University groups and small biotech laboratories need short peptides faster than a chemist can couple them by hand. They need an automated solid-phase peptide synthesizer that builds one peptide at a time on resin beads and runs overnight unattended. It must follow each deprotection as it happens. One person must be able to roll it to a fume hood.

It handles trifluoroacetic acid, piperidine, N-methylpyrrolidone and dichloromethane. When power fails, reagents must stay where they are and bottles must lose their pressure.

We sell from a catalogue, 150 a year. We have sheet-metal, machining, plastics, welding and electronics shops, and regular suppliers of castings, mouldings, extrusions, glass, coatings, pneumatics and motion parts.

| Need | Target or limit |
|---|---|
| Amino acids | 50 sealed cartridges, 12.7 × 27 × 41 mm, up to 10 g each |
| Solution left in a cartridge | 0.3 ml at most |
| Reaction vessel | at least 6 ml; up to 0.1 kg filled |
| Mixing | no beads left dry on the wall |
| Reagents inside | five 500 ml bottles (80 × 184 mm), two 250 ml (65 × 144 mm), neck 28-400 |
| Containers outside | two solvents, one waste, neck 38-430 |
| Spill under the bottles | 1 litre held |
| Nitrogen | 4.5 bar, 1/4 inch tube |
| Pressure on glass in a fault of the gas supply | 1.3 bar at most |
| Mains | 100–240 V, 200 W, to IEC 61010-1 |
| Floor space, over the outermost parts | 1,200 × 750 mm |
| Height from the floor | 950 mm |
| Mass, complete | 90 kg |
| Cost to build | €9,000 |

## Design

**What the chemistry and the fifty cartridges ask for**

Fifty cartridges side by side measure 50 × 12.7 = 635 mm and weigh 0.5 kg. Everything wetted must survive both a strong acid and an amine. Nitrogen at 4.5 bar is already there, so it can do work.

**1. A straight row of cartridges**

A wheel of fifty would be only about 260 mm across, but it needs an indexing drive and hides the order. A row shows the sequence from left to right and feeds itself. A constant-force reel pulls an acetal pusher along an extruded guideway with 7 N. Row friction is about 0.5 × 9.81 × 0.3 = 1.5 N. The row makes the cabinet 840 mm wide.

**2. Wet parts at the right, electronics above the deck**

Cartridges end their run at the right, so the needles, both vessels and the liquid valves stand there and the tubes stay short. Electronics under the wet parts would save height, but leaks would fall on the mains. The supply and all boards but the keypad's therefore sit on a deck 325 mm up, behind a bulkhead. Bottles hang in front, below the cartridge shelf. A steel roof closes the shelf off from the mains, and only 24 V lies behind the side door.

**3. Gas moves the liquid**

Syringe pumps meter well, but their sliding seals would run in acid and they cost more. Regulated nitrogen pushes the liquids instead, at about 0.7 bar; the acid bottle has a regulator of its own. The price is that doses depend on time and pressure.

A failed regulator feeds through a 1 mm restrictor. The safety valve behind it opens at 1 bar through 3 mm, nine times the area. Four vent valves, which serve every pressurised bottle, are open at rest; the other gas valves are closed. The acid bottle has the fourth to itself: if that one closed at rest, a power cut would leave the acid at its full pressure. A check valve behind it keeps amine vapour from drifting into the acid.

**4. Twenty-three diaphragm valves in three blocks**

Bought inert valves for every line would strain the cost limit. We mill PTFE bodies and set 11, 8 and 4 of them on sawn lengths of one extrusion, at 25 mm pitch. An FFKM diaphragm seals each; plain FKM swells in these solvents. The solenoid's 8 N spring on a 6 mm plunger gives 8 / 28.3 = 0.28 MPa, or 2.8 bar. Vacuum above the diaphragm takes back about 0.6 bar, which still leaves more than the glass may see. The vacuum helps the diaphragm lift when line pressure is low.

PTFE creeps, so disc springs under the four screws follow it with about 180 N each.

**5. Two needles and a gas cylinder**

One needle carries liquid, the other gas. A 16 mm cylinder pulls them down 50 mm; a motor and screw would add cost where gas is at hand. On the rod side it gives 0.45 × π/4 × (16² − 6²) = 78 N. The needles stand 79 mm aside from the cylinder, and the bushes are 44.5 mm apart. With friction of 0.1 about 57 N reaches the needles.

The long needle is 2 mm stainless tube with a 1 mm bore. Its free 46.7 mm buckles at about 160 N. A 1.5 mm tube with that bore would buckle at 44 N.

A second cylinder, 12 mm bore, draws the spent cartridge rearward over a drop hole with 38 N. The row pressing on the slide costs about 2 × 0.3 × 7 = 4 N.

**6. A vessel that swings on a cone**

Bubbling gas needs no drive, but it carries beads up a narrow vessel and strips dichloromethane. We shake the vessel at 1,500 rpm. An orbiting table would move both ends alike and tire the upper tube. Here the holder leans 0.9° about a point 142 mm above its foot. The foot circles at 142 × sin 0.9° = 2.2 mm, the upper seal at only 0.5 mm.

If the estimated 0.4 kg of moving parts all sat at the foot's radius, the force would be 0.4 × 157² × 0.0022 = 22 N. Even wholly tangential, that is 0.05 N·m. Motor and belt give 0.0625 × 1.5 = 0.094 N·m.

The PTFE vessel has a 10.4 mm bore, 83 mm long: 7.0 ml. A sprung arm holds it with 45 × 12 / 27 = 20 N, so it changes without tools.

**7. Watching deprotection**

A UV detector needs a lamp, optics and a flow window. A PTFE cell with two platinum electrodes 10 mm apart in a 1.5 mm passage measures conductivity for far less. Its constant is 1.0 / 0.0177 = 57 per cm.

**8. Covers without moulding tools**

Injection tools for an 840 mm bezel can't be paid back at 150 a year within the cost limit. Bezel and lower frame are vacuum-formed ABS, 3 mm, with at least 3° of draft. The vessel recess and the trays are polypropylene, which bears spills better. The panel leans back 30° so that a standing user can read it.

**9. A low cart**

At about 75 kg without its cart, nobody carries the instrument. Two welded tube rails on four braked castors put its underside about 155 mm above the floor. A taller cart would ease reaching the bottles but use up the height limit.

**Making**

- Panels: 2 mm steel, laser-cut and folded, powder-coated or zinc-plated. Clinch nuts carry the threads, as 2 mm is too thin to tap.
- Guideway and valve bases: 6063 extrusion, sawn, milled and drilled, then anodised.
- PTFE and acetal parts, vessel holder and needle station: milled or turned from stock.
- Bottle caps: turned polypropylene; threaded moulds wouldn't pay.
- Gaskets and diaphragms: cut from sheet.
- Gas manifolds: stainless 316, drilled and plugged.
- Bought: cylinders, solenoids, regulators, pump, motor, belt, bearings, supply, fan, display, bottles, activator glass, fittings and castors.

**Assembly and service**

1. Weld the cart and bolt the base to it.
2. Fit bay wall, valve panel with its blocks, and manifolds.
3. Fit the bottle rail with its caps, then the fascia.
4. Build needle station, guideway, boards and vortexer on the deck, and lower it in.
5. Add side walls, lower frame, shelf roof and the front carrier with recess and bezel.
6. Fit vessel holder and upright.
7. With the rear still open, run 1/16 inch tube for reagents and 1/8 inch for the solvents' washes. Most harnesses run above the deck and pass it and the bulkhead through grommets. Close the rear panel and leak test.
8. Fit lid, door, trays and bottles.

Needles change through a 32 mm window behind a guard. Each bottle cap comes down on two screws. The liquid valves are reached through the side door.

**Check**

- 50 cartridges: met. Pusher to far pocket wall is 648 mm, for 635.
- Left in a cartridge: about 0.2 ml by geometry; to be tested.
- Vessel: 7.0 ml, for 6, met. Clamping at 0.1 kg and 1,500 rpm, and dry beads: to be tested.
- Following deprotection: to be tested.
- The four chemicals: they meet PTFE, FFKM, glass, platinum, stainless needles and polypropylene cartridges. Soaking these in all four is to be tested.
- Bottles and necks: the 500 ml bottles hang at least 96 mm apart, for 80, and the 250 ml ones 81 mm, for 65. Between the tallest and the tray's floor 234 − 184 − 7 = 43 mm stays free. The caps are cut for 28-400 and 38-430, met.
- Spill: the front tray holds about 1.6 litres, for 1, so the volume is met. It fills the bay, so it needs no stops. Pushed back to the bay wall, its inner edge lies 42.5 + 1.4 = 43.9 mm from the cabinet's front, and the large bottles begin at 86 − 80 / 2 = 46 mm; a tray 12 mm narrower could leave up to 10 mm of them uncovered. Pushed left, its inner edge lies 281.5 − 1.9 = 279.6 mm from the cabinet's middle, and the last bottle ends at 244 + 65 / 2 = 276.5 mm; hung 8 mm further right, that bottle would stand out by 5 mm. Catching a spill is to be tested.
- Nitrogen connection: the union takes 1/4 inch tube, and the distributor behind it 10 bar, for 4.5, met. Piercing the septum with 57 N: to be tested.
- Glass pressure: about 1.1 bar estimated; to be tested.
- Power failure, reagents stay: liquid valves close; to be tested.
- Power failure, bottles lose pressure: all four vent valves open, and the check valves in their lines hold back only 0.02 of about 0.7 bar, met. How fast the pressure falls is to be tested.
- Overnight running, and rolling by one person: to be tested.
- Mains: the 24 V side is fused at 3 A, so 72 W plus losses, for 200, and the supply takes 100–240 V, met. IEC 61010-1: to be tested.
- Floor space: about 1,040 × 655 mm with castors swung out, for 1,200 × 750, met.
- Height: about 845 mm, for 950, met.
- Mass: 81 kg estimated, for 90, met. Lifting it onto a bench takes several people, and they have nothing to hold it by. It works on its cart, so the manual only shows how to unbolt it and lift it with flat slings, which pass through the 6 mm between base and cart.
- Cost: not costed; the parts must be priced against €9,000 before release. It decided formed covers, own valve bodies, gas transfer and the conductivity cell.

Weak spots: dichloromethane strips paint and attacks the ABS beneath, so bezel and lower frame still need a resistant coat or another plastic. There is no emergency stop beyond the mains switch; the risk assessment must settle whether that is enough. The bottles hang low, and buyers have yet to be asked whether they can change them there.

design.py (build123d, millimetres) builds the pieces and their assembly, and ends with product, the parts list, where each made piece names the folder of its shop programs. Its other words: bodies: what moves as one, the first standing still; joins: how the copies of a body hold; joints: a tree, each at 0 in the pose drawn; stops: copies that meet at the end of a range; loops: pins that close a linkage; couples: gears, screws, belts and cables; springs: their two ends; cables: drawn only; order: each copy with the way it comes from, and how far; show: about six seconds of the product at work; along: threaded on before the wire is fixed; yearly: how many are made in a year; spec: the ratings, loads, sizes and flows of such a product; drives: what moves each axis; tools: tool points with their payload. Part 1 of 6:

FILE: design.py
"""Benchtop peptide synthesizer: cartridge feed, needle station, activator, vortexed reaction vessel and valve blocks, on its cart."""

import math
from itertools import cycle

from build123d import *


def sin(angle):
    return math.sin(math.radians(angle))


def cos(angle):
    return math.cos(math.radians(angle))


def tan(angle):
    return math.tan(math.radians(angle))


UP, DOWN, LEFT, RIGHT, FRONT, BACK = (0, 0, 1), (0, 0, -1), (-1, 0, 0), (1, 0, 0), (0, -1, 0), (0, 1, 0)
ON_BASE, FLIP = (Align.CENTER, Align.CENTER, Align.MIN), Rot(180, 0, 0)


def seats(way, points):
    """Places for screws, fittings or holes at the points, their heads toward way."""
    return [Plane(tuple(point), z_dir=way).location for point in points]


def behind(places, depth):
    """The places, moved that far against their own z."""
    return [place * Pos(0, 0, -depth) for place in places]


def grid(centre, dx, dy):
    """The four corners of a rectangle about centre."""
    return [(centre[0] + i * dx / 2, centre[1] + j * dy / 2) for i in (-1, 1) for j in (-1, 1)]


# ---- Cabinet: x from its middle, y from its front, z from its underside
STAND = 155  # the cabinet's underside above the floor
HALF, DEPTH, LID = 420, 540, 576
SHEET, FLANGE, HOLE_IN = 2, 22, 12  # thickness and inside bend radius; a flange's height; its screws from the outer face
EDGE_BREAK = 0.3  # a chamfer on the cut edges of the panels and rails that a hand meets; it is cut, but not drawn
FLOOR = 4  # top of the base
FRAME_DEPTH = 34
INNER_LEFT, INNER_RIGHT, INNER_REAR, WALL_TOP = SHEET - HALF, 396, DEPTH - SHEET, LID - SHEET
BAY_Y, DECK_Z, SPLASH_Y, SPLASH_TOP = 156, 325, 120, 443
ROOF_X, ROOF_FRONT, ROOF_TAB = (INNER_LEFT + 4, INNER_RIGHT - 4), FRAME_DEPTH + 4, 26  # over the cartridge shelf; the tab's width, at the splash wall's left end
ROOF_TOOLING = [Pos(x, (ROOF_FRONT + SPLASH_Y) / 2, SPLASH_TOP) for x in (-365, 0, 365)]  # holes that hold it down while its edges are broken
DECK_STEP = (124, 372)  # the deck's inside corner, behind which the valves stand
BULKHEAD_X, PANEL_X = 120, 298  # right faces of the bulkhead and of the valve panel
FASCIA_Y, FASCIA_LOW, FASCIA_TOP, RAIL_Z = 36, 222, 329, 247
M3_CLEAR, M4_CLEAR, M5_CLEAR, M6_CLEAR = 3.4, 4.5, 5.5, 6.6

# ---- The leaning front: x as before, s up the slope from the crease, d behind the face
CREASE, SEAM, SLOPE = 465, 438, 30
FACE = Plane((0, 0, CREASE), x_dir=RIGHT, z_dir=(0, -cos(SLOPE), sin(SLOPE)))
OUTWARD, INWARD = tuple(FACE.z_dir), tuple(-FACE.z_dir)
SKIN, DRAFT, EDGE_R, RIM_R = 3, 3, 6, 4.5  # wall, draft and radii of the formed pieces
FACE_HALF, PANEL_TOP, TOWER_X, TOWER_TOP, BEZEL_DEPTH = 418, 128, 75, 260, 40
RECESS, RECESS_BEVEL = (102, 394, 19, 234), (25, 25, 16, 20)  # x0, x1, s0, s1; slopes of its four sides
KEYPAD, KEYPAD_DEPTH, KEYPAD_BEVEL = (-394, -37, 21, 117), 5, 20
POST_IN, POST_BEVEL, SILL, SILL_BEVEL = 394, 13, 30, 8
BOSS_D, BOSS_X, BOSS_THREAD, POST_BOSS_Z, TOWER_BOSS_S = 12, 407, 12, (70, 200, 400), (40, 165)
POST_BOSS_X, SILL_BOSS_X, SILL_BOSS_Z, ACCESS_D = (-405, BOSS_X), (-300, 35, 240), 17, 9  # the last: holes in the bay wall for screw and driver
CARRIER_D, FORMED_PLAY = 44, 0.1  # the carrier's front face; room for the scatter of a formed wall
LINER_WALL = SKIN + FORMED_PLAY
LINER_D = CARRIER_D - LINER_WALL  # the front of the liner's flange
HOOD_X, HOOD_FOOT, HOOD_SLOPE, HOOD_LONG, LID_FRONT, LID_RIGHT = 70, 356, 28, 205, 116, 400
HOOD = Plane((0, HOOD_FOOT, LID), x_dir=RIGHT, z_dir=(0, sin(HOOD_SLOPE), cos(HOOD_SLOPE)))
HOOD_FINGERS, HOOD_FINGER, BEZEL_NOTCHES, BEZEL_NOTCH_D = (128, 365), (4, 8), (-368, 20), 8  # x of each, and their sizes
DOOR_FRONT, DOOR_D, DOOR_TOP, DOOR_FLANGE, DOOR_AJAR = 39.5, 51.5, 640, 19, 7
MAGNET_AT, PULL_AT, PULL_CUT, PULL_DEPTH = (110, 390), (150, 380), (30, 80), 17  # y, z
HINGE_X, HINGE_Z, HINGE_OUT, HINGE_HOLES = 396, (100, 470), 3.5, [(12.5, 5.5), (12.5, 14.5)]
DOOR = Pos(HINGE_X, DEPTH + HINGE_OUT) * Rot(0, 0, DOOR_AJAR) * Pos(-HINGE_X, -DEPTH - HINGE_OUT)


def on_face(x, s, d):
    return tuple(FACE.from_local_coords((x, s, -d)))


def slope_y(z, d):
    """Where the plane d behind the leaning face passes the height z."""
    return (d + (z - CREASE) * sin(SLOPE)) / cos(SLOPE)


def slope_z(y, d):
    return CREASE + (y * cos(SLOPE) - d) / sin(SLOPE)


def hood_peak(d, foot, height):
    """Where that plane meets a line that rises at the hood's slope from (foot, height)."""
    z = (height + (foot - slope_y(0, d)) * tan(HOOD_SLOPE)) / (1 + tan(SLOPE) * tan(HOOD_SLOPE))
    return slope_y(z, d), z


# ---- Keypad and display (x, s)
DISPLAY, DISPLAY_WINDOW, DISPLAY_HOLES = (-252, 80.5), (164, 21), (175, 26.5)  # 40 x 2 character module
SOFT_KEYS = [(-319 + 32 * k, 49.5) for k in range(5)] + [(-156, 49.5)]
NUMBER_KEYS = [(-123 + 16 * i, 43 + 14.5 * j) for j in range(4) for i in range(3)]
SIDE_KEYS = [(-60, NUMBER_KEYS[0][1]), (-60, NUMBER_KEYS[-1][1])]
KEYS = [(SOFT_KEYS, 17, 11), (NUMBER_KEYS, 13, 11.5), (SIDE_KEYS, 14, 10)]  # places, width, height
CONTRAST, CONTRAST_SLOT = (-357, 80), (5, 19)
OVERLAY, OVERLAY_T = (351, 90), 1
KEY_PROUD, KEY_WEB, KEY_PLAY = 1, 1.5, 0.3
BOARD_T, PANEL_POST, BOARD_POST = 1.6, 25, 8
PANEL_BOARD_D = CARRIER_D - PANEL_POST  # the panel board's underside
PANEL_BOARD = [(-376, 28), (-45, 28), (-45, 100), (-158, 100), (-158, 61), (-346, 61), (-346, 100), (-376, 100)]
PANEL_HOLES = [(-370, 94), (-335, 34), (-240, 34), (-140, 34), (-145, 94), (-52, 65)]
KEY_MAT = [(-333, 40), (-142, 40), (-142, 32), (-47, 32), (-47, 97), (-142, 97), (-142, 59), (-333, 59)]
KEY_LEGS = [(-303, 49.5), (-174, 49.5), (-137, 72), (-75, 40), (-75, 90)]
SWITCH_AT, SWITCH_CUT = (356, 272), (22.2, 30.2)  # power switch (x, z)

# ---- Bottles
BOTTLE_X = [-352, -256, -149, -42, 65, 163, 244]  # positions 1, 2, 4, 5, 6, 7 and 8
BOTTLE_Y, LARGE_BOTTLE, SMALL_BOTTLE = 86, (80, 184), (65, 144)
NECK, NECK_H, OUTSIDE_NECK, NECK_PITCH = 28, 10.2, 38, 4.233  # GPI necks 28-400 and 38-430, 6 threads an inch; the second is 24 high
NECK_GROOVE, NECK_THREAD = (1.25, 1.5), (1.2, 1)  # depth and narrowest width of the caps' groove and of the neck's thread, both with flanks of 30 degrees
NECK_UNDER, NECK_START = 0.6, 2.4  # the neck's thread is so much under its nominal size, and runs one turn down from so far below the lip
CAP_D, CAP_H, CAP_SCREWS = 46, 18, 38
INSERT_D, INSERT_FLANGE_T, INSERT_T, INSERT_PORTS_R, GASKET_T = 25, 4, 11, 6, 2  # the gasket's face lies 9 inside the cap's mouth
OUTSIDE_CAP_D, OUTSIDE_CAP_H, CAP_TOP = 48, 36, 5
OUTSIDE_FLANGE, OUTSIDE_T, OUTSIDE_STEM, OUTSIDE_LONG = OUTSIDE_NECK - 3, 6, 25, 12  # the flange backs the whole gasket
CLIP_T, CLIP_GROOVE, CAP_PLAY = 1.2, (23.9, 1.3), 0.2  # circlip DIN 471 for the stem; the cap turns between it and the flange, with this play to each
CLIP_Z = CAP_TOP + 2 * CAP_PLAY
BOTTLE_TOP = RAIL_Z - INSERT_T - 0.8 * GASKET_T  # the lip squeezes the gasket by a fifth
INSERT_PORTS, OUTSIDE_PORTS = ([Pos(INSERT_PORTS_R * cos(a), INSERT_PORTS_R * sin(a), top) for a in (90, 210, 330)] for top in (SHEET, OUTSIDE_LONG))  # liquid, gas, vent
DIP_PASSAGE = 3.3  # the liquid's tube runs through the insert, down to the bottle's floor
INSERTS = [Pos(x, BOTTLE_Y, RAIL_Z) for x in BOTTLE_X]
BAIL_WIRE, BAIL_WIDE, BAIL_LONG, BAIL_CRANK, BAIL_END, BAIL_R = 2.5, 54, 120, 10, 14, 3  # its crank takes it round the fascia's edge
BAIL_GROOVE, BAIL_BLOCK, RAIL_SCREW_Z = (2.7, BAIL_WIRE - 0.1), (BAIL_WIDE - 2 * BAIL_R, 8, 18), 232  # the groove is shallower than the wire, so the block brakes it
BAIL_PIVOT = (BOTTLE_X[1], FASCIA_Y + 2 * SHEET + BAIL_WIRE / 2, 226)
TRAY, TRAY_H, TRAY_DRAFT = (-408, 280, 44, 150), 26, 10  # its floor, outside; it fills the bay, so that it can't slide from under a bottle
VALVE_TRAY, VALVE_TRAY_H, TRAY_SILL = (306, 384, 204, 512), 20, SHEET + FLANGE  # it is lifted out level, over the sill and under the tubes
BIN_AT, BIN_FLOOR, BIN_MOUTH, BIN_H, BIN_GRIP = (336, 84, 36), (76, 112), (90, 126), 150, (32, 6)
CHUTE = Plane((250, 0, 275), x_dir=(cos(49), 0, -sin(49)), z_dir=(sin(49), 0, cos(49)))
CHUTE_LONG, CHUTE_FRONT = 98, 112

# ---- Tube ports: 1/4-28 UNF with a flat bottom
PORT_D, PORT_PITCH, PORT_DRILL, PORT_THREAD, PORT_DEPTH, PASSAGE, FITTING_H = 6.35, 0.907, 5.45, 6, 8, 1.5, 5

# ---- Cartridge feed
TRACK_Y, TRACK_Z, TRACK_WIDE, TRACK_WALL = 101.5, 333, 27.8, 372
CARTRIDGE = (12.7, 27, 41)
GUIDEWAY_X, GUIDEWAY_FRONT, RIB = (-416, 394), 36.5, (4, 6)
TEE_NECK, TEE_WIDE, TEE_Z = 8, 14, (326.5, 330)  # the slot that keeps the pusher
TAPE_Z, TAPE_Y, TAPE_GROOVE = 344, 116.5, (2.8, 10)  # for a tape 8 wide
END_STOP_X, OVERTRAVEL = -409, 1.5  # the pusher is drawn so far past its latch before it meets the stop
PUSHER_X, PUSHER_LONG, PUSHER_H, PUSHER_TRAVEL, GRIP_Y, GRIP_Z = END_STOP_X + OVERTRAVEL, 32.5, 32, 635, 70, (340, 348)
LATCH_X, LATCH_T, LATCH_PIVOT, LATCH_LIFT = PUSHER_X + 12, 9.6, (57, 346), 52
LATCH_HEEL, LATCH_NOSE, RAMP, RAMP_Z = 5, 3, 30, 342  # under the pivot: where it rests and where it catches; the pusher's ramp and its foot
STATION_X, STATION_Y, STATION_TOP = (228, 338), (SPLASH_Y, 251), 377
EJECTOR_X, EJECTOR_WIDE, EJECTOR_Y, EJECTOR_STROKE = PUSHER_X + PUSHER_LONG + PUSHER_TRAVEL, 26, (80, 160), 30
NEEDLE_X, POCKET = EJECTOR_X + 6.5, 13.2
POCKET_LEAD, EJECTOR_HEADROOM, DOWEL, DOWEL_Z, DOWEL_PROUD = 1, 1, (4, 12), 329, 5
COVER_FRONT, COVER_WINDOW, GUARD_WIDE, GUARD_SCREWS, GUARD_Z = 72, (32, 386), 60, 48, 410  # the window's width and sill
FRONT_RAIL_X, FRONT_RAIL_T, FRONT_RAIL_LOW, FRONT_RAIL_LEAD, FRONT_RAIL_SCREWS = (232, EJECTOR_X - 0.5), 8, 349, (8, 3), (244, 254)
NOSE_Y, NOSE_WIDE, NOSE_TOP, RAM_Z, CLEVIS_Y, SLIDE_PLAY = 66, 7, 362, 352, 171, 0.15
RAM_X = EJECTOR_X + EJECTOR_WIDE / 2
CHEEK_Y, STATION_WALL, NOSE_HOLE, NUT_ROOM = 150, 8, 16.5, 27  # where the left cheek begins; wall, hole and room for each cylinder's nose and nut
RODS_Y, RODS_X, ROD_D, ROD_LONG, LIFT_X, NEEDLE_STROKE = 172, (246, 326), 8, 125, 303, 50
CARRIER_Z, CARRIER_T, CARRIER_ARM = 432, 12, 29
NEEDLE_D, NEEDLE_BORE, NEEDLE_GAP, NEEDLE_TOP, NEEDLE_LONG, NEEDLE_BEVEL = 2, 1, 4.5, 451, (66, 39), 30
NEEDLE_PROUD, CLAMP_T, CLAMP_SCREWS = 0.4, 5, 18
NEEDLE_BLOCK, NEEDLE_BLOCK_Y, NEEDLE_BLOCK_SCREWS = (26, 15), (TRACK_Y - 6, 121), (14, 116)  # width and height; span and y of its screws
NEEDLE_HOLE, NEEDLE_RISER, NEEDLE_GLAND = NEEDLE_D + 0.05, 1.2, (3.6, 1.3)  # a needle butts on the shoulder between hole and riser; the gland is for an O-ring 2 x 1
READER_AT, READER_H, READER_SCREWS = (253, 116), 34, (130, 141)
IDLER_AT, IDLER_D, REEL_AT, REEL_D = (236, 125.5), 18, (165, 178), 42

# ---- Vessel recess
RECESS_FLOOR, RECESS_BACK, RECESS_X, RECESS_CEILING, RECESS_DRAFT = 470, 197, (121, 377), 243, 5
LINER_FLANGE, LINER_WINDOW, LINER_WINDOW_D = (106, 392, 16, 252), (174, 226, 226), (48, 108)
ACTIVATOR, ACTIVATOR_Z, GLASS_D, GLASS_WALL = (303, 141), (480, 622), 26, 2
ACTIVATOR_CAP_D, ACTIVATOR_CAP_H, ACTIVATOR_CAP_FLOOR, GLASS_PLAY = 34, 22, 10, 0.8
FRIT_Z, PLUG_STEM, PLUG_FUNNEL = 14, 12, (16, 140)  # the funnel's diameter and angle, but for the frit
PLUG_GROOVE = (GLASS_D - 2 * GLASS_WALL - 3.2, 17, 19.7)  # for an O-ring 18 x 2: diameter, from and to
ACTIVATOR_POST, STRAP = 35, (14, 4)
PLUG_AT, PORT_COVER_AT, PORT_COVER_D, LAMPS = (147, 492), (261, 505), 54, [(246, 610), (342, 610)]  # on the back wall (x, z)
ACTIVATOR_TUBE = (318, 606)

# ---- Vortexer. The holder swings on a cone whose tip lies on the spindle's axis
SPINDLE, APEX, LEAN, HOLDER_Z, CUP_HOLE = (190, 145), 630, 0.9, 488, 50
HOLDER = Pos(*SPINDLE, APEX) * Rot(0, LEAN, 0) * Pos(0, 0, HOLDER_Z - APEX)
SHELF_Z, SHELF, MOUNT_H, PLATE_T = 411, (232, 166, 337), 15, 6
PLATE_Z, PLATE = SHELF_Z + MOUNT_H, (143, 232, 124, 328)
MOUNTS = grid((187.5, 251), 69, 134)
BELT_PITCH, BELT_WIDE, BELT_SPAN, SPINDLE_TEETH, MOTOR_TEETH = 3, 9, 112.4, 30, 20  # HTD 3M, 300 long
MOTOR_AT, MOTOR_SCREWS, PULLEY_Z = (SPINDLE[0], SPINDLE[1] + BELT_SPAN), 31, 434
MOTOR_IN, MOTOR_OUT = 6, 1.5  # the motor slides in to let the belt over the pulleys' flanges, and out to tighten it
HOUSING_Z, HOUSING_D, HOUSING_FLANGE, HOUSING_SCREWS_R = (397, 433), 28, (42, 5), 17.5
SPINDLE_D, SPINDLE_TOP, FLAT, RING_PRESS = 8, 474, 0.5, 0.015  # the last: by how much a bearing's outer ring is tight
BEARING_WIDE, BEARING_FLOAT = 7, 0.3  # of a 608; the lower one stays so far under its shoulder
WEIGHT_D, WEIGHT_Z, HUB_D, JOURNAL_D, JOURNAL_Z = 46, (-33, -16), 20.5, 17, (-11, -4)  # in the holder's frame
WEIGHT_R, ECCENTRIC_BORE, SPOT_FACE = 20, 6, (10, 0.5)  # the counterweight's sweep about the spindle; the spot face sits on the spindle's shoulder
SHOULDER_Z = HOLDER_Z + WEIGHT_Z[0] + SPOT_FACE[1]
CUP_D, CUP_H, CUP_SPIGOT = 36, 12, (24, 3)
COLLAR_D, COLLAR_H, COLLAR_WALL, SPLASH_RING, SPLASH_RING_Z = 47, 3.5, 1.5, (56, 2), 1.5 - CUP_H  # eccentric and belt pass through the collar; the ring throws drips clear of it
BAR_HOLES, TOP_SPACER = (21, 27), 1.5  # span and height; the spacer stays 2 under the upper bearing, in which the top pin plunges 0.4 each way
FOOT_T, BAR_WIDE, BAR_Y, BAR_TOP, HEAD_Y, HEAD_Z = 12, 30, (21, 33), 134, 8, 120
ARM_Z, ARM_WIDE, ARM_FRONT, ARM_LIP, TONGUE, ARM_LIFT = (109, 117), 28, -30, 4, 12, 14
PIN_Y, SPRING_Y, SPRING_D, SPRING_WIRE, SPRING_Z = sum(BAR_Y) / 2, 15, 8.2, 1.3, (110, 128)  # the spring gives 45 N, and 20 N at the vessel
SPRING_SEAT, SPRING_ROOM = 8.5, (12, 5.5)  # the arm's pocket, and its wider mouth, in which the spring leans as the arm is lifted
SPRING_PLUG = (10, 6)  # the set screw that backs the spring, flush with the head
SOCKET_D, SOCKET_FLANGE, SOCKET_T, CONE, OUTLET_Z = 10, 16, 2, (3.9, 7.4, 4), 7  # the cone: tip, root, length
VESSEL_SEAL, SEAL_WELL = (2, 1), 0.8  # an O-ring under each cone's tip; the cone centres the vessel and stops the squeeze at a fifth
VESSEL_D, VESSEL_BORE, VESSEL_THREAD, VESSEL_CAP_D, VESSEL_CAP_H, FILTER_T = 12.8, 10.4, 14, 17, 11, 1
VESSEL_ENDS = (FOOT_T + SOCKET_T + 1, ARM_Z[0] - SOCKET_T - 1)  # the caps' outer faces
UPRIGHT_Y, UPRIGHT_T, UPRIGHT_TOP, UPRIGHT_FEET = 204, 12, 638, (30, 14)  # its screws from the middle, their height
UPRIGHT_PAD_Y, UPRIGHT_PAD_Z = UPRIGHT_Y - 2, APEX - 8  # face and lower edge of the pad for the upper bearing

# ---- Valve blocks: x across, y along the row, z from the valve body's underside
VALVE, VALVE_H, VALVE_BEVEL, VALVE_OFFSET, VALVE_SCREWS = 25, 14, 7, 1.25, grid((0, 0), 18, 18)
VALVE_LONG, VALVE_KEY, VALVE_KEY_Y = VALVE - 0.4, (3, 12), -8.5  # a body along its row; the dowel that locates it, and lets it seat one way round only
DIAPHRAGM_T, RETAINER_H, VACUUM_Z, PLUNGER_D, PLUNGER_LIFT, SOLENOID_H = 0.5, 16, 4.5, 6, 0.4, 30
STACK_H = 2  # disc springs under each screw, 2.25 high when free: they press with 180 N and follow the PTFE as it creeps
BASE_WALL, BASE_TOP, BASE_END, BLOCK_POST, BLOCK_POST_Z = 8, 12, 14, 30, 7.8
BASE_SPOT_FACE = (5, 3)  # diameter and depth, from the underside: each screw's hole starts on a level floor
BLOCK_X = PANEL_X + BLOCK_POST + BASE_WALL + VALVE / 2
BLOCKS = {"A": (11, 232, 80), "B": (8, 232, 215), "C": (4, 420, 420)}  # valves, y of the first, z
SLOT_BELOW, STRIP_ABOVE, STRIP = 26, 78, 12
RETAINER_Z = VALVE_H + DIAPHRAGM_T
VALVES = {name: [Pos(BLOCK_X, y + VALVE * k, z) for k in range(count)] for name, (count, y, z) in BLOCKS.items()}
ALL_VALVES = [place for row in VALVES.values() for place in row]
SLANT = (VALVE_H + VALVE / 2 - VALVE_BEVEL) * cos(45) + BASE_WALL  # from the seat to a slanted port's mouth
VALVE_PORTS = seats(DOWN, [(0, VALVE_OFFSET, -BASE_WALL)]) + [seats((side, 0, -1), [(side * SLANT * cos(45), -VALVE_OFFSET, VALVE_H - SLANT * cos(45))])[0] for side in (-1, 1)]
FILTERS = [(445, 215), (475, 215), (505, 215)]  # y, z on the valve panel: needle, activator, reaction vessel
CELL_AT, CELL, ELECTRODES, CELL_SCREWS = (PANEL_X - SHEET - 12.5, 440, 348), (25, 44, 30), 10, 28

# ---- Gas and vacuum
MANIFOLD_WIDE, MANIFOLD_H, MANIFOLD_GALLERY, MANIFOLD_PORT_Z = 32, 34, 8, 21
MANIFOLDS = {"press": (5, Pos(-60, 420, FLOOR)), "vent": (5, Pos(-60, 300, FLOOR)), "acid": (2, Pos(-195, 347.5, FLOOR) * Rot(0, 0, 90))}  # valves, place
RESTRICTOR, RELIEF_PASSAGE = 1, 3  # what a failed regulator lets in through the first, the safety valve lets out through the second at 1.1 bar
BRANCH, BRANCH_SCREW, BOTTLE_LINES = (32, 32, 20), 11, 3  # the first three valves of both large manifolds serve bottles
BRANCHES, TEES = [Pos(x, 235, FLOOR) for x in (-215, -130)], [Pos(20, y, FLOOR) for y in (220, 480)]  # gas to bottles 1, 4, 5 and 6, and their vents; the vents of bottles 7 and 8, and of 9 and 10
BRANCH_SCREWS = [Pos(side * BRANCH_SCREW, side * BRANCH_SCREW, BRANCH[2]) for side in (-1, 1)]
GAS_STRIP, GAS_COILS, GAS_PITCH = Pos(-72.5, 360, FLOOR) * Rot(0, 0, -90), 12, VALVE / 2
WASTE, WASTE_AT, WASTE_SCREWS = (170, 25, 25), Pos(130, INNER_REAR - 12.5, 255), 154
WASTE_X = [22 * (k - 2.5) for k in range(6)]  # solvent 10, solvent 9, their two gas lines, waste, vent
WASTE_PORTS = {"outer": seats(BACK, [(x, WASTE[1] / 2, 0) for x in WASTE_X]), "inner": seats(FRONT, [(x, -WASTE[1] / 2, 0) for x in WASTE_X]),
               "top": seats(UP, [(WASTE_X[k], 0, WASTE[2] / 2) for k in (0, 1, 4)]), "bottom": seats(DOWN, [(WASTE_X[k], 0, -WASTE[2] / 2) for k in (0, 2, 3, 5)])}
REGULATORS, GAUGES = [(-300, 230), (-300, 120)], [(-200, 230), (-200, 120)]  # x, z on the rear panel: acid bottle, all others
DISTRIBUTOR_AT, PUMP_AT, RESERVOIR_AT = (-360, 420, FLOOR), (130, 240, FLOOR), (130, 420, FLOOR)
UNIT_SPANS = (104, 96, 156)  # between the two screws of each of them
PILOTS = [Location(Plane((BULKHEAD_X, 440, z), x_dir=BACK, z_dir=RIGHT)) for z in (380, 500)]  # needles, ejector
PILOT_SCREWS = [(-8, -9), (8, -9)]
GAS_INLET = (505, 545)  # y, z on the left wall

# ---- Electrics
SUPPLY_AT, SUPPLY_HOLES = (-280, 430, DECK_Z), (150, 50)
INLET_AT, INLET_CUT, SERIAL_AT, FAN_AT, FAN_HOLES = (-340, 400), (27.5, 32), (-20, 400), (-170, 470), 105
SERIAL_CUT, JACK_SPAN, JACK_CLEAR = (20.5, 11.4), 25, 3.2  # the cut-out for a D-sub 9 behind a panel
JACK_THREAD, JACK_POST = (2.85, 0.635), (4.75, 4, 6.35, 3.5)  # 4-40 UNC; across flats, height, stud and tapped depth
EARTH_STUDS = {  # the sheet, the stud's flush head, and the ways in which its ring terminals point
    "inlet": ("Deck", Plane((-270, 512, DECK_Z - SHEET), z_dir=UP), [LEFT]), "star": ("Deck", Plane((-350, 290, DECK_Z - SHEET), z_dir=UP), [BACK, LEFT, RIGHT, FRONT]),
    "rear": ("Rear panel", Plane((-384, DEPTH, 436), z_dir=FRONT), [DOWN]), "lid": ("Lid", Plane((-237, 392, LID), z_dir=DOWN), [LEFT]), "fascia": ("Fascia", Plane((-340, FASCIA_Y + 13, FASCIA_TOP), z_dir=DOWN), [BACK]),
    "bay": ("Deck", Plane((-330, 210, DECK_Z - SHEET), z_dir=UP), [FRONT]), "rail": ("Bottle rail", Plane((-384, 104, RAIL_Z), z_dir=UP), [BACK]),
}
BONDED = {"left wall": 7, "right wall": 7, "rail": 0, "bay wall": 0}  # in each of these groups, the screw whose serrated washer earths the painted sheet
MAINS_RUN, MAINS_PITCH, CLIPS_X = (43, 300), 2.6, (-300, -10, 270)  # y and z of the first wire that runs to the switch: behind the fascia, high over the wet fittings
BOARD_Z, BOARD_HOLE_IN = DECK_Z + BOARD_POST, 5
PROCESSOR, DRIVER, AMPLIFIER = (160, 100), (120, 70), (60, 44)
PROCESSOR_AT, DRIVERS_AT, AMPLIFIER_AT = (-220, 270), [(0, 230), (0, 320), (0, 410)], (30, 490)
POWER_WAYS, POWER_PITCH, POWER_HOLE, PLUG_PITCH = 2, 3.96, 1.7, 2.5  # the supply's plug is a JST VH, all others are JST XH
PROCESSOR_PLUGS = {  # x, y, ways. Only the two leads that are wired alike have like plugs
    "supply": (-55, 42, POWER_WAYS), "serial": (-30, 42, 9), "amplifier": (-5, 42, 4), "drivers": (45, 42, 8), "panel": (-55, -42, 4), "motor": (-20, -42, 5), "sensors": (10, -42, 6), "reader": (45, -42, 7),
}
DRIVER_PLUGS = {"in": (-30, -28, 8), "out": (-30, 28, 8), "valves": (25, 28, 14), "loads": (25, -28, 10)}  # only the two bus plugs, which are wired alike, are like plugs
AMPLIFIER_PLUGS = {"processor": (0, -16, 4), "cell": (0, 16, 3)}
PANEL_PLUGS = {"processor": (-100, 95, 4), "display": (-280, 35, 14)}  # on the panel board's underside
PLUG_H, POWER_PLUG_H = 10, 16.5
DECK_GROMMETS = {"mains": (-370, 140), "gas": (-380, 505), "valves": (-90, 470), "vacuum": (-90, 505)}
BULKHEAD_GROMMETS = {"station": (150, 400), "recess": (250, 520), "valves": (365, 440), "pilots": (505, 440), "cell": (490, 348)}  # y, z
GROMMET_HOLE, LOCK_WASHER_T, RING_T = 25, 0.5, 0.8

# ---- Cart, and what lies on the lid
CART_X, CART_Y, CART_TUBE, CART_OVER, CASTOR_H, CART_BUSH = (-402, 450), (42, 522), (30, 20, 1.5), 18, 128, (20, 25, 3)
FOOT_H, FEET = 6, grid((0, 282), 740, 468)
STEM_CAP = (22, 5)
CART_BOLT = (312, 6)  # from the middle of each rail, along it and inward
CART_SPACER = (10, FOOT_H + CART_TUBE[1] - CART_TUBE[2])  # it stands on the tube's lower wall, so the bolt can't crush the tube
CART_RAILS = [Pos(sum(CART_X) / 2, y) * Rot(0, 0, turn) for y, turn in zip(CART_Y, (0, 180))]
CART_Z = SHEET - FOOT_H - CART_TUBE[1]
CASTORS = [Pos(x, y, CASTOR_H - STAND) * Rot(0, 0, turn) for (x, y), turn in zip([(x, y) for x in CART_X for y in CART_Y], (172, 20, 240, 200))]
OUTSIDE_CAPS = [Pos(x, y, LID + OUTSIDE_CAP_D / 2) * Rot(0, 0, turn) * Rot(0, 90, 0) for x, y, turn in ((250, 392, -95), (370, 376, -20), (396, 420, -25))]  # their tops: waste, solvents 10 and 9
OUTSIDE_INSERTS = behind(OUTSIDE_CAPS, CAP_TOP + CAP_PLAY)
ADAPTER_AT, INLET_FILTER = (25, 384, LID), (12, 24)
INLET_FILTERS = seats(LEFT, [(x, y, LID + INLET_FILTER[0] / 2) for x, y in ((372, 505), (374, 486))])
TIE_AT, TIE_RING, TIED = (450, 355, 604), 2.8, (0, 4, 6, 5, 2)  # a tie gathers five tubes of the coil: its place, the radius that they lie on, and their order round it


def board_holes(size, centre=(0, 0)):
    return grid(centre, size[0] - 2 * BOARD_HOLE_IN, size[1] - 2 * BOARD_HOLE_IN)


def block_posts(count):
    """Along the row, from the first valve: the two posts that carry a block."""
    return -(VALVE + BASE_END) / 2, VALVE * (count - 1) + (VALVE + BASE_END) / 2


def gas_holes(count):
    """Places on a manifold for so many valves. The taps open into the gallery, whose ends are plugged; front and back open into the room of their valve."""
    row, half, face = [VALVE * (k - (count - 1) / 2) for k in range(count)], VALVE * (count + 1) / 2, MANIFOLD_WIDE / 2
    return {"valves": seats(UP, [(x, 0, MANIFOLD_H) for x in row]), "screws": seats(UP, [(side * (half - 7), side * 10, MANIFOLD_H) for side in (-1, 1)]),
            "front": seats(FRONT, [(x, -face, MANIFOLD_PORT_Z) for x in row]), "back": seats(BACK, [(x, face, MANIFOLD_PORT_Z) for x in row]),
            "ends": seats(LEFT, [(-half, 0, MANIFOLD_GALLERY)]) + seats(RIGHT, [(half, 0, MANIFOLD_GALLERY)]), "taps": seats(BACK, [(x - VALVE / 2, face, MANIFOLD_GALLERY) for x in row])}


GAS = {name: {kind: [at * place for place in row] for kind, row in gas_holes(count).items()} for name, (count, at) in MANIFOLDS.items()}


BAY_FLANGE_Y, FASCIA_FLANGE_Y, BASE_FLANGE_Z, DECK_FLANGE_Z, LID_FLANGE_Z = BAY_Y + HOLE_IN, FASCIA_Y + HOLE_IN, SHEET + HOLE_IN, DECK_Z - HOLE_IN, WALL_TOP - HOLE_IN
SIDE_SCREWS = [(y, BASE_FLANGE_Z) for y in (70, 290, 500)] + [(BAY_FLANGE_Y, z) for z in (60, 290)] + [(FASCIA_FLANGE_Y, z) for z in (245, 305)] + [(y, DECK_FLANGE_Z) for y in (200, 350)]
STRIPS = {name: Pos(PANEL_X, y + VALVE * (count - 1) / 2, z + STRIP_ABOVE) * Rot(0, 90, 0) for name, (count, y, z) in BLOCKS.items()}
HINGES = [Location(Plane((HINGE_X, DEPTH, z), x_dir=LEFT, z_dir=BACK)) for z in HINGE_Z]
DECK_BOARDS = [(PROCESSOR, PROCESSOR_AT), *((DRIVER, at) for at in DRIVERS_AT), (AMPLIFIER, AMPLIFIER_AT)]
BRACKET_Y, CARRIER_GROMMET = 66, seats(OUTWARD, [on_face(*PANEL_PLUGS["processor"][:2], CARRIER_D)])
SEATS = {
    "bay wall": seats(UP, [(x, BAY_FLANGE_Y, FLOOR + SHEET) for x in (-350, -120, 110, 360)]),
    "valve panel": seats(UP, [(PANEL_X - HOLE_IN, y, FLOOR + SHEET) for y in (215, 370, 520)]),
    "rail": seats(BACK, [(x, BAY_Y + SHEET, RAIL_Z + HOLE_IN) for x in (-380, -100, 200)]),
    "fascia": seats(FRONT, [(x, FASCIA_Y, RAIL_SCREW_Z) for x in BOTTLE_X if x != BAIL_PIVOT[0]]),
    "bail": seats(FRONT, [(BAIL_PIVOT[0], FASCIA_Y, RAIL_SCREW_Z)]),
    "chute": seats(FRONT, [CHUTE.from_local_coords((x, BAY_Y - SHEET, 36)) for x in (25, 80)]),
    "bin shelf": seats(BACK, [(BIN_AT[0] + x, BAY_Y + SHEET, BIN_AT[2] - HOLE_IN) for x in (-25, 25)]),
    "deck": seats(UP, [(x, BAY_FLANGE_Y, DECK_Z) for x in (-330, -130, 80)]),
    "left wall": seats(LEFT, [(-HALF, y, z) for y, z in SIDE_SCREWS + [(500, DECK_FLANGE_Z)]]),
    "right wall": seats(RIGHT, [(INNER_RIGHT + SHEET, y, z) for y, z in SIDE_SCREWS + [(BRACKET_Y, TRACK_Z + HOLE_IN)]]),
    "frame": seats(BACK, [(x, FRAME_DEPTH + SHEET, z) for x in POST_BOSS_X for z in POST_BOSS_Z] + [(x, FRAME_DEPTH + SHEET, SILL_BOSS_Z) for x in SILL_BOSS_X]),
    "carrier": seats(LEFT, [on_face(-HALF, s, CARRIER_D + HOLE_IN) for s in (30, 125)]),
    "bezel": seats(INWARD, [on_face(x, s, CARRIER_D + SHEET) for x, s in ((1 - BOSS_X, 50), (1 - BOSS_X, 105), (-215, 11), (-10, 25), (-10, 110), (88, 25), (88, 225))]),
    "bezel right": seats(INWARD, [on_face(BOSS_X, s, CARRIER_D + 2 * SHEET) for s in TOWER_BOSS_S]),
    "liner": seats(OUTWARD, [on_face(x, s, LINER_D) for x in (111.5, 386.5) for s in (45, 215)]),
    "bulkhead": seats(UP, [(BULKHEAD_X - HOLE_IN, y, DECK_Z + SHEET) for y in (200, 350, 500)]),
    "shelf": seats(LEFT, [(BULKHEAD_X - SHEET, y, SHELF_Z - z) for y in (185, 318) for z in (14, 50)]),
    "rear": seats(BACK, [(HOLE_IN - HALF, DEPTH, z) for z in (50, 290, 520)] + [(x, DEPTH, BASE_FLANGE_Z) for x in (-300, 0, 340)] + [(x, DEPTH, DECK_FLANGE_Z) for x in (-300, 0)] + [(385, DEPTH, 290)]),
    "rear inside": seats(BACK, [(x - HOLE_IN, DEPTH, z) for x, z in ((BULKHEAD_X, 420), (BULKHEAD_X, 545), (PANEL_X, 130), (PANEL_X, 470))]),
    "lid rear": seats(BACK, [(x, DEPTH + SHEET, LID_FLANGE_Z) for x in (-340, -100, 140, 340)]),
    "lid side": seats(RIGHT, [(LID_RIGHT, y, LID_FLANGE_Z) for y in (400, 500)]),
    "hinge": [place * Pos(x, -y, 1.5) for place in HINGES for x, y in HINGE_HOLES],
    "door": [place * Pos(-x, y, 1.5) for place in HINGES for x, y in HINGE_HOLES],
    "magnet": seats(LEFT, [(INNER_RIGHT, *MAGNET_AT)]),
    "cart": [rail * Pos(*CART_BOLT, FLOOR) for rail in CART_RAILS],
    "caps": seats(DOWN, [(x + side * CAP_SCREWS / 2, BOTTLE_Y, RAIL_Z - INSERT_FLANGE_T - CAP_H) for x in BOTTLE_X for side in (-1, 1)]),
    "branch": [place * screw for place in BRANCHES + TEES for screw in BRANCH_SCREWS],
    "guard": seats(FRONT, [(NEEDLE_X + side * GUARD_SCREWS / 2, COVER_FRONT - SHEET, GUARD_Z) for side in (-1, 1)]),
    "front rail": seats(UP, [(x, TRACK_Y - (TRACK_WIDE + FRONT_RAIL_T) / 2, STATION_TOP + SHEET) for x in FRONT_RAIL_SCREWS]),
    "needle block": seats(UP, [(NEEDLE_X + side * NEEDLE_BLOCK_SCREWS[0] / 2, NEEDLE_BLOCK_SCREWS[1], CARRIER_Z + CARRIER_T + NEEDLE_BLOCK[1]) for side in (-1, 1)]),
    "guideway": seats(BACK, [(x, SPLASH_Y + SHEET, TRACK_WALL - 10) for x in (-350, -170, 30, 205)]),
    "roof": seats(FRONT, [(x, SPLASH_Y - SHEET, SPLASH_TOP - HOLE_IN) for x in (-370, -200, -30, 135, 368)]),
    "bracket": seats(UP, [(INNER_RIGHT - 14, BRACKET_Y, TRACK_Z + SHEET)]),
    "end block": seats(UP, [(-412, y, TRACK_Z + 22) for y in (63, 77)]),
    "station": seats(DOWN, [(x, y, DECK_Z - SHEET) for x, y in ((240, 205), (240, 240), (312, 138), (326, 240))]),
    "cover": seats(UP, [(x, y, STATION_TOP + SHEET) for x, y in ((240, 156), (252, 156), (295, 130), (295, 152))]),
    "reader": seats(UP, [(READER_AT[0], y, TRACK_Z + READER_H) for y in READER_SCREWS]),
    "clamp": seats(FRONT, [(NEEDLE_X + side * CLAMP_SCREWS / 2, TRACK_Y - NEEDLE_D / 2 - CLAMP_T, CARRIER_Z + CARRIER_T / 2) for side in (-1, 1)]),
    "lift": seats(UP, [(LIFT_X, RODS_Y, CARRIER_Z + CARRIER_T)]),
    "mounts below": seats(DOWN, [(x, y, SHELF_Z - SHEET) for x, y in MOUNTS]),
    "mounts above": seats(UP, [(x, y, PLATE_Z + PLATE_T) for x, y in MOUNTS]),
    "motor": seats(UP, [(x, y, PLATE_Z + PLATE_T) for x, y in grid(MOTOR_AT, MOTOR_SCREWS, MOTOR_SCREWS)]),
    "housing": seats(DOWN, [(SPINDLE[0] + HOUSING_SCREWS_R * cos(a), SPINDLE[1] + HOUSING_SCREWS_R * sin(a), PLATE_Z - HOUSING_FLANGE[1]) for a in (90, 210, 330)]),
    "upright": seats(UP, [(SPINDLE[0] + side * UPRIGHT_FEET[0], UPRIGHT_Y + UPRIGHT_T / 2, PLATE_Z + PLATE_T + UPRIGHT_FEET[1]) for side in (-1, 1)]),
    "foot": seats(DOWN, [(x, PIN_Y, 4) for x in (-9, 9)]),
    "activator": seats(BACK, [(ACTIVATOR[0], RECESS_BACK + LINER_WALL, z) for z in (ACTIVATOR_Z[0] + ACTIVATOR_CAP_FLOOR / 2, ACTIVATOR_Z[1] - ACTIVATOR_CAP_FLOOR / 2)]),
    "port cover": seats(FRONT, [(PORT_COVER_AT[0], RECESS_BACK - 1, PORT_COVER_AT[1])]),
    "blocks": seats(LEFT, [(PANEL_X - SHEET, y + along, z + BLOCK_POST_Z) for count, y, z in BLOCKS.values() for along in block_posts(count)]),
    "strips": [STRIPS[name] * Pos(0, side * (VALVE * count + STRIP) / 2, -SHEET) * FLIP for name, (count, _, _) in BLOCKS.items() for side in (-1, 1)],
    "gas strip": [GAS_STRIP * Pos(0, side * (GAS_PITCH * GAS_COILS + STRIP) / 2, -SHEET) * FLIP for side in (-1, 1)],
    "cell": seats(RIGHT, [(PANEL_X, CELL_AT[1] + side * CELL_SCREWS / 2, CELL_AT[2] - 9) for side in (-1, 1)]),
    "manifolds": [seat for holes in GAS.values() for seat in holes["screws"]],
    "waste": [WASTE_AT * seat for seat in seats(BACK, [(side * WASTE_SCREWS / 2, WASTE[1] / 2 + SHEET, 0) for side in (-1, 1)])],
    "units": seats(UP, [(at[0], at[1] + side * span / 2, FLOOR + SHEET) for at, span in zip((DISTRIBUTOR_AT, PUMP_AT, RESERVOIR_AT), UNIT_SPANS) for side in (-1, 1)]),
    "pilots": [place * Pos(x, y, 18) for place in PILOTS for x, y in PILOT_SCREWS],
    "supply": seats(DOWN, [(x, y, DECK_Z - SHEET - LOCK_WASHER_T) for x, y in grid(SUPPLY_AT, *SUPPLY_HOLES)]),
    "fan": seats(BACK, [(x, DEPTH + 8, z) for x, z in grid(FAN_AT, FAN_HOLES, FAN_HOLES)]),
    "serial": seats(BACK, [(SERIAL_AT[0] + side * JACK_SPAN / 2, DEPTH, SERIAL_AT[1]) for side in (-1, 1)]),
    "boards": seats(UP, [(x, y, DECK_Z) for size, at in DECK_BOARDS for x, y in board_holes(size, at)]),
    "panel": seats(OUTWARD, [on_face(x, s, CARRIER_D) for x, s in PANEL_HOLES + grid(DISPLAY, *DISPLAY_HOLES)]),
}

# Every thread in sheet is a clinch nut. For each group of seats: its thread, how far behind the seat the nut lies, and the sheets that carry the nuts, in the seats' order
CLINCH_HOLE, LAP = {3: 4.2, 4: 5.4}, 2 * SHEET
SIDE_SHEETS = ["Base"] * 3 + ["Bay wall"] * 2 + ["Fascia"] * 2 + ["Deck"] * 2
CLINCHED = {
    **dict.fromkeys(("bay wall", "valve panel", "units"), (4, LAP, ["Base"])), "manifolds": (4, MANIFOLD_H + SHEET, ["Base"]), **dict.fromkeys(("chute", "deck"), (4, LAP, ["Bay wall"])),
    "left wall": (4, LAP, SIDE_SHEETS + ["Deck"]), "right wall": (4, LAP, SIDE_SHEETS + ["Guideway bracket"]), "rear": (4, LAP, ["Left wall"] * 3 + ["Base"] * 3 + ["Deck"] * 2 + ["Right wall"]),
    "rear inside": (4, LAP, ["Bulkhead"] * 2 + ["Valve panel"] * 2), "rail": (4, LAP, ["Bottle rail"]), "fascia": (3, LAP, ["Bottle rail"]), "bin shelf": (4, LAP, ["Bin shelf"]),
    "bulkhead": (4, LAP, ["Deck"]), "roof": (4, LAP, ["Deck"]), "shelf": (4, LAP, ["Vortexer shelf"]), "pilots": (3, 18 + SHEET, ["Bulkhead"]), "lid rear": (4, LAP, ["Rear panel"]), "lid side": (4, LAP, ["Right wall"]),
    "carrier": (4, LAP, ["Carrier"]), "liner": (3, LINER_WALL + SHEET, ["Carrier"]), "panel": (3, SHEET, ["Carrier"]), "hinge": (3, 1.5 + LAP, ["Right wall"]), "door": (3, 1.5 + SHEET, ["Door"]),
    "caps": (3, CAP_H + INSERT_FLANGE_T + SHEET, ["Bottle rail"]), "branch": (3, BRANCH[2] + SHEET, ["Base"]), "guard": (3, LAP, ["Station cover"]),
}
CLINCH_NUTS = [(sheet, d, seat * FLIP) for group, (d, grip, sheets) in CLINCHED.items() for seat, sheet in zip(behind(SEATS[group], grip), cycle(sheets))]
SEATS.update({group: [seat * Pos(0, 0, LOCK_WASHER_T * (k == bonded)) for k, seat in enumerate(SEATS[group])] for group, bonded in BONDED.items()})


def seats_of(*groups):
    return [seat for group in groups for seat in SEATS[group]]


# ---- Features that many pieces share
def bore(places, d, reach=5):
    """Holes through what lies within reach of each place. A tapped hole is drawn at its thread's size."""
    with Locations(*places):
        Cylinder(d / 2, 2 * reach, mode=Mode.SUBTRACT)


def clinch_holes(name):
    """Holes for the clinch nuts and earth studs of that sheet."""
    for sheet, d, place in CLINCH_NUTS:
        if sheet == name:
            bore([place], CLINCH_HOLE[d], SHEET + 0.5)
    for sheet, head, _ in EARTH_STUDS.values():
        if sheet == name:
            bore([head.location], 4, SHEET + 0.5)


def sink(places, d, depth, lead=0):
    """Blind holes from each place inward, with a lead-in chamfer."""
    with Locations(*[place * Pos(0, 0, -depth) for place in places]):
        Cylinder(d / 2, depth, align=ON_BASE, mode=Mode.SUBTRACT)
    if lead:
        with Locations(*[place * Pos(0, 0, -lead) for place in places]):
            Cone(d / 2, d / 2 + lead, lead, align=ON_BASE, mode=Mode.SUBTRACT)


def tube_ports(places, depth, d=PASSAGE):
    """Ports for 1/4-28 fittings, and their passages to that depth."""
    sink(places, PORT_D, PORT_THREAD)
    sink(places, PORT_DRILL, PORT_DEPTH)
    sink(places, d, depth)


def block(x, y, z, mode=Mode.ADD):
    """A box between two values on each axis."""
    with Locations((sum(x) / 2, sum(y) / 2, sum(z) / 2)):
        Box(abs(x[1] - x[0]), abs(y[1] - y[0]), abs(z[1] - z[0]), mode=mode)


def disc(d, z0, z1, at=(0, 0), mode=Mode.ADD):
    with Locations((*at, (z0 + z1) / 2)):
        Cylinder(d / 2, abs(z1 - z0), mode=mode)


def turned(profile):
    """The solid of a half section, given as (diameter, z) corners."""
    with BuildPart() as body:
        with BuildSketch(Plane.XZ):
            Polygon(*[(d / 2, z) for d, z in profile], align=None)
        revolve(axis=Axis.Z)
    return body.part


def panel(plane, outline):
    """Folded sheet that lies on plane. A corner (u, v, height, start, end) gives the edge that leaves it a flange, whose outer face lies on that
    edge: toward the plane's normal, or away from it if the height is negative, and short of the edge's two ends by start and end."""
    outer = 2 * SHEET
    points = [Vector(*corner[:2]) for corner in outline]
    ends = points[1:] + points[:1]
    ways = [(b - a).normalized() for a, b in zip(points, ends)]
    hand = math.copysign(1, sum(a.cross(b).Z for a, b in zip(points, ends)))
    back = [outer * hand * (len(corner) > 2) for corner in outline]
    flat = [point + (ways[k] * back[k - 1] - ways[k - 1] * back[k]) / ways[k - 1].cross(ways[k]).Z for k, point in enumerate(points)]
    with BuildPart() as sheet:
        with BuildSketch(plane):
            Polygon(*[(point.X, point.Y) for point in flat[::int(hand)]], align=None)
        extrude(amount=SHEET)
        for corner, a, b, way in zip(outline, points, ends, ways):
            if len(corner) == 2:
                continue
            height, start, end = (*corner[2:], outer, outer)[:3]
            along = plane.x_dir * way.X + plane.y_dir * way.Y
            inward, rise = plane.z_dir.cross(along) * hand, plane.z_dir * math.copysign(1, height)
            root = plane.from_local_coords(a + way * start) + plane.z_dir * SHEET * (height < 0)
            with BuildSketch(Plane(root, x_dir=inward, z_dir=inward.cross(rise))):
                with BuildLine():
                    CenterArc((outer, outer), outer, 180, 90)
                    CenterArc((outer, outer), SHEET, 180, 90)
                    Line((outer, 0), (outer, SHEET))
                    Polyline((0, outer), (0, abs(height)), (SHEET, abs(height)), (SHEET, outer))
                make_face()
            extrude(amount=(b - a).length - start - end, dir=along)
    return sheet.part


def drafted(box, drafts, top, bottom, inset=0):
    """A block between two depths under z = 0, where it would measure box; each side leans out by its draft, and is set in by inset."""
    def limits(depth):
        grow = [depth * tan(angle) - inset / cos(angle) for angle in drafts]
        return box[0] - grow[0], box[1] + grow[1], box[2] - grow[2], box[3] + grow[3]
    a, b = limits(top), limits(bottom)
    with BuildPart() as body:
        with BuildSketch(Plane.XZ):
            Polygon((a[0], -top), (b[0], -bottom), (b[1], -bottom), (a[1], -top), align=None)
        extrude(amount=2 * HALF, both=True)
        with BuildSketch(Plane.YZ):
            Polygon((a[2], -top), (b[2], -bottom), (b[3], -bottom), (a[3], -top), align=None)
        extrude(amount=2 * HALF, both=True, mode=Mode.INTERSECT)
    return body.part

# ---- Formed pieces
def bezel_body(inset, depth):
    """The bezel as one solid, in the frame of the leaning face: its outside, or with inset its inside."""
    with BuildPart() as body:
        add(drafted((-FACE_HALF, FACE_HALF, 0, PANEL_TOP), (DRAFT, DRAFT, 90 - SLOPE, SLOPE), inset, depth, inset))
        add(drafted((TOWER_X, FACE_HALF, 0, TOWER_TOP), (DRAFT, DRAFT, 90 - SLOPE, DRAFT), inset, depth, inset))
        corners = [e for e in body.edges() if abs(e.tangent_at().Z) > 0.1 and (abs(e.center().X) > POST_IN or e.center().Y > RECESS[3])]
        fillet(corners + list(body.edges().group_by(Axis.Z)[-1]), EDGE_R - inset)
        add(drafted(RECESS, [-angle for angle in RECESS_BEVEL], inset - 1, depth + 1, -inset), mode=Mode.SUBTRACT)
        add(drafted(KEYPAD, [-KEYPAD_BEVEL] * 4, inset - 1, inset + KEYPAD_DEPTH, -inset), mode=Mode.SUBTRACT)
        face = body.faces().filter_by(Axis.Z).sort_by(Axis.Z)[-1]
        fillet([edge for rim in face.inner_wires() for edge in rim.edges()], RIM_R - inset)
    return body.part


def bezel_windows():
    """Openings under the overlay, for the display, the contrast slider and the groups of keys."""
    with BuildSketch() as windows:
        with Locations(DISPLAY):
            RectangleRounded(DISPLAY_WINDOW[0] - 5, DISPLAY_WINDOW[1] - 3, 2.5)
        with Locations(CONTRAST):
            RectangleRounded(CONTRAST_SLOT[0] + 2, CONTRAST_SLOT[1] + 2, 2.5)
        for row, wide, high in KEYS:
            (x0, s0), (x1, s1) = row[0], row[-1]
            with Locations(((x0 + x1) / 2, (s0 + s1) / 2)):
                RectangleRounded(x1 - x0 + wide + 2, s1 - s0 + high + 2, 2.5)
    return windows.sketch


BEZEL_EDGE = on_face(0, PANEL_TOP + BEZEL_DEPTH * tan(SLOPE), BEZEL_DEPTH)  # the rear edge of its top
NOTCHES = [FACE.location.inverse() * Pos(x, *BEZEL_EDGE[1:]) for x in BEZEL_NOTCHES]


def make_bezel():
    with BuildPart() as bezel:
        add(bezel_body(0, BEZEL_DEPTH))
        add(bezel_body(SKIN, BEZEL_DEPTH + 1), mode=Mode.SUBTRACT)
        split(bisect_by=Plane(FACE.location.inverse() * Pos(0, 0, SEAM)), keep=Keep.TOP)
        extrude(bezel_windows(), amount=-KEYPAD_DEPTH - SKIN - 1, mode=Mode.SUBTRACT)
        bore(NOTCHES, BEZEL_NOTCH_D)
    return bezel.part


FRAME_TOP = SEAM - 0.5
FRAME = Plane.XZ.location


def frame_body(inset, depth, top):
    """The two posts and the sill as one solid, their face on z = 0."""
    with BuildPart() as body:
        add(drafted((-FACE_HALF, FACE_HALF, SHEET, top), (DRAFT, DRAFT, DRAFT, 0), inset, depth, inset))
        add(drafted((-POST_IN, POST_IN, SILL, 2 * top), (-POST_BEVEL, -POST_BEVEL, -SILL_BEVEL, 0), inset - 1, depth + 1, -inset), mode=Mode.SUBTRACT)
        corners = [e for e in body.edges() if abs(e.tangent_at().Z) > 0.5 and e.center().Y < SILL / 2]
        fillet(corners + [e for e in body.edges().group_by(Axis.Z)[-1] if e.center().Y < SEAM], RIM_R + 0.5 - inset)
    return body.part


def make_lower_frame():
    with BuildPart() as frame:
        add(frame_body(0, FRAME_DEPTH - 3 * FORMED_PLAY, SEAM + 5))
        add(frame_body(SKIN, FRAME_DEPTH + 1, SEAM + 10), mode=Mode.SUBTRACT)
        split(bisect_by=Plane((0, FRAME_TOP, 0), z_dir=FRONT), keep=Keep.TOP)
    return frame.part


def recess_body(wall):
    """The room of the vessel recess, grown by wall, in the frame of the leaning face."""
    to_face = FACE.location.inverse()
    with BuildPart() as body:
        add(drafted((*RECESS_X, -HALF, RECESS_CEILING), (-RECESS_DRAFT, -RECESS_DRAFT, 0, -DRAFT), -12, RECESS_BACK, -wall).moved(Pos(0, 0, -LINER_D)))
        split(bisect_by=Plane(to_face * Pos(0, 0, RECESS_FLOOR - wall)), keep=Keep.TOP)
        split(bisect_by=Plane(to_face * Plane.XZ.offset(-RECESS_BACK - wall).location), keep=Keep.TOP)
        fillet(body.edges() - body.edges().group_by(Axis.Z)[-1], SKIN + wall)
    return body.part


def on_back_wall(*points):
    return seats(BACK, [(x, RECESS_BACK, z) for x, z in points])


LINER_HOLES = [  # in the cabinet's frame
    (on_back_wall(*LAMPS), 12.2), (on_back_wall(PLUG_AT), 16), (on_back_wall((SPINDLE[0], HOLDER_Z + OUTLET_Z)), 10),
    (on_back_wall(ACTIVATOR_TUBE) + seats(DOWN, [(*ACTIVATOR, RECESS_FLOOR)]), 4.2), (SEATS["activator"], M4_CLEAR), (SEATS["port cover"], M3_CLEAR),
]


def liner_window():
    """The way for the upper bearing."""
    with BuildSketch() as window:
        with Locations((sum(LINER_WINDOW[:2]) / 2, LINER_WINDOW[2] + 20)):
            RectangleRounded(LINER_WINDOW[1] - LINER_WINDOW[0], 40, 6.5)
    return window.sketch


def make_liner():
    to_face = FACE.location.inverse()
    with BuildPart() as liner:
        add(recess_body(SKIN))
        split(bisect_by=Plane.XY.offset(-LINER_D), keep=Keep.BOTTOM)
        block(LINER_FLANGE[:2], LINER_FLANGE[2:], (-LINER_D - SKIN, -LINER_D))
        add(recess_body(0), mode=Mode.SUBTRACT)
        extrude(Pos(0, 0, -LINER_WINDOW_D[0]) * liner_window(), amount=LINER_WINDOW_D[0] - LINER_WINDOW_D[1], mode=Mode.SUBTRACT)
        bore([to_face * Pos(*SPINDLE, RECESS_FLOOR)], CUP_HOLE)
        for places, d in LINER_HOLES + [(SEATS["liner"], M3_CLEAR)]:
            bore([to_face * place for place in places], d)
    return liner.part


def tray_body(floor, inset, depth):
    """A tray upside down, its underside on z = 0."""
    long, wide = floor[1] - floor[0], floor[3] - floor[2]
    with BuildPart() as body:
        add(drafted((-long / 2, long / 2, -wide / 2, wide / 2), [TRAY_DRAFT] * 4, inset, depth, inset))
        fillet(body.edges() - body.edges().group_by(Axis.Z)[0], 9 - inset)
    return body.part


def tray(floor, high):
    with BuildPart() as dish:
        add(tray_body(floor, 0, high))
        add(tray_body(floor, SKIN, high + 1), mode=Mode.SUBTRACT)
    return dish.part


def make_tray():
    return tray(TRAY, TRAY_H)


def make_valve_tray():
    return tray(VALVE_TRAY, VALVE_TRAY_H)


COLLAR_SPIGOT = CUP_HOLE - 0.2, -2  # centres it in the liner's hole
COLLAR = [(COLLAR_D, COLLAR_SPIGOT[1]), COLLAR_SPIGOT, (COLLAR_SPIGOT[0], 0), (CUP_HOLE + 4, 0), (CUP_HOLE + 4, COLLAR_WALL), (COLLAR_D + 2 * COLLAR_WALL, COLLAR_WALL), (COLLAR_D + 2 * COLLAR_WALL, COLLAR_H), (COLLAR_D, COLLAR_H)]


def make_floor_collar():  # keeps what is spilt in the recess out of the drive
    return turned(COLLAR)


def boss_profile(long):
    return [(0, 0), (BOSS_D, 0), (BOSS_D, long - 0.5), (BOSS_D - 1, long), (4, long), (4, long - BOSS_THREAD), (0, long - BOSS_THREAD)]


BEZEL_BOSS, FRAME_BOSS = boss_profile(CARRIER_D - SKIN), boss_profile(FRAME_DEPTH - SKIN)


def make_bezel_boss():
    return turned(BEZEL_BOSS)


def make_frame_boss():
    return turned(FRAME_BOSS)


# ---- Chassis: folded sheet, drawn about the cabinet's origin
def make_base():
    with BuildPart() as base:
        add(panel(Plane.XY.offset(SHEET), [(INNER_LEFT, FRAME_DEPTH, FLANGE + 2, 26, 10), (INNER_RIGHT, FRAME_DEPTH, FLANGE), (INNER_RIGHT, INNER_REAR, FLANGE, 26, 24), (INNER_LEFT, INNER_REAR, FLANGE)]))
        clinch_holes("Base")
        bore(SEATS["frame"], M4_CLEAR)
        bore(SEATS["gas strip"], M3_CLEAR)
        bore(SEATS["cart"], M6_CLEAR)
    return base.part


def make_left_wall():
    gap_d = BEZEL_DEPTH + 1
    with BuildPart() as wall:
        add(panel(Plane.YZ.offset(-HALF), [(FRAME_DEPTH, SHEET), (INNER_REAR, SHEET, FLANGE, 0, 4), (INNER_REAR, WALL_TOP, FLANGE, 4, 26), (slope_y(WALL_TOP, gap_d), WALL_TOP), (FRAME_DEPTH, slope_z(FRAME_DEPTH, gap_d), FLANGE, 6, 0)]))
        bore(seats_of("left wall", "carrier", "frame"), M4_CLEAR)
        clinch_holes("Left wall")
        bore(seats(LEFT, [(-HALF, *GAS_INLET)]), 12.2)
    return wall.part


def make_right_wall():  # behind the door
    seat_d, foot = CARRIER_D + SHEET, HOOD_FOOT - SHEET
    with BuildPart() as wall:
        add(panel(Plane.YZ.offset(INNER_RIGHT), [(FRAME_DEPTH, SHEET), (INNER_REAR, SHEET, -FLANGE - 2, 0, 4), (INNER_REAR, WALL_TOP, -FLANGE, 4, 16), (foot, WALL_TOP), (*hood_peak(seat_d, foot, WALL_TOP), FLANGE - 2, 10, 6),
                                                 (FRAME_DEPTH, slope_z(FRAME_DEPTH, seat_d), FLANGE - 2, 6, 0)]))
        with BuildSketch(Plane.YZ.offset(INNER_RIGHT)):  # the hand reaches the valves through these
            with Locations((355, TRAY_SILL)):
                RectangleRounded(330, 274, 8, align=(Align.CENTER, Align.MIN))
            with Locations((368, 442)):
                RectangleRounded(304, 206, 12)
        extrude(amount=SHEET, mode=Mode.SUBTRACT)
        bore(seats_of("right wall", "frame", "bezel right", "magnet"), M4_CLEAR)
        clinch_holes("Right wall")
    return wall.part


def make_rear_panel():
    with BuildPart() as rear:
        with BuildSketch(Plane.XZ.offset(-DEPTH)):
            Polygon((-HALF, SHEET), (HINGE_X - 2, SHEET), (HINGE_X - 2, WALL_TOP - SHEET), (-HALF, WALL_TOP - SHEET), align=None)
            with Locations(FAN_AT):
                Circle(57, mode=Mode.SUBTRACT)
            with Locations(INLET_AT):
                RectangleRounded(*INLET_CUT, 2, mode=Mode.SUBTRACT)
            with Locations(SERIAL_AT):
                RectangleRounded(*SERIAL_CUT, 2, mode=Mode.SUBTRACT)
                SlotCenterToCenter(JACK_SPAN, JACK_CLEAR, mode=Mode.SUBTRACT)
            with Locations((-330, 495), (210, 460)):  # air leaves here
                with GridLocations(12, 50, 8, 2):
                    SlotOverall(42, 4, rotation=90, mode=Mode.SUBTRACT)
        extrude(amount=SHEET)
        bore(seats_of("rear", "rear inside", "waste"), M4_CLEAR)
        bore(SEATS["fan"], M4_CLEAR, 12)
        clinch_holes("Rear panel")
        bore(SEATS["hinge"], M3_CLEAR)
        bore([WASTE_AT * port for port in WASTE_PORTS["outer"]], 14)
        bore(seats(BACK, [(x, DEPTH, z) for x, z in REGULATORS]), 20.5)
        bore(seats(BACK, [(x, DEPTH, z) for x, z in GAUGES]), 10.2)
    return rear.part


TUBE_WAYS = seats(FRONT, [(x, BAY_Y, 293) for x in BOTTLE_X[:-1] + [215]])  # the bottles' tubes pass the bay wall here
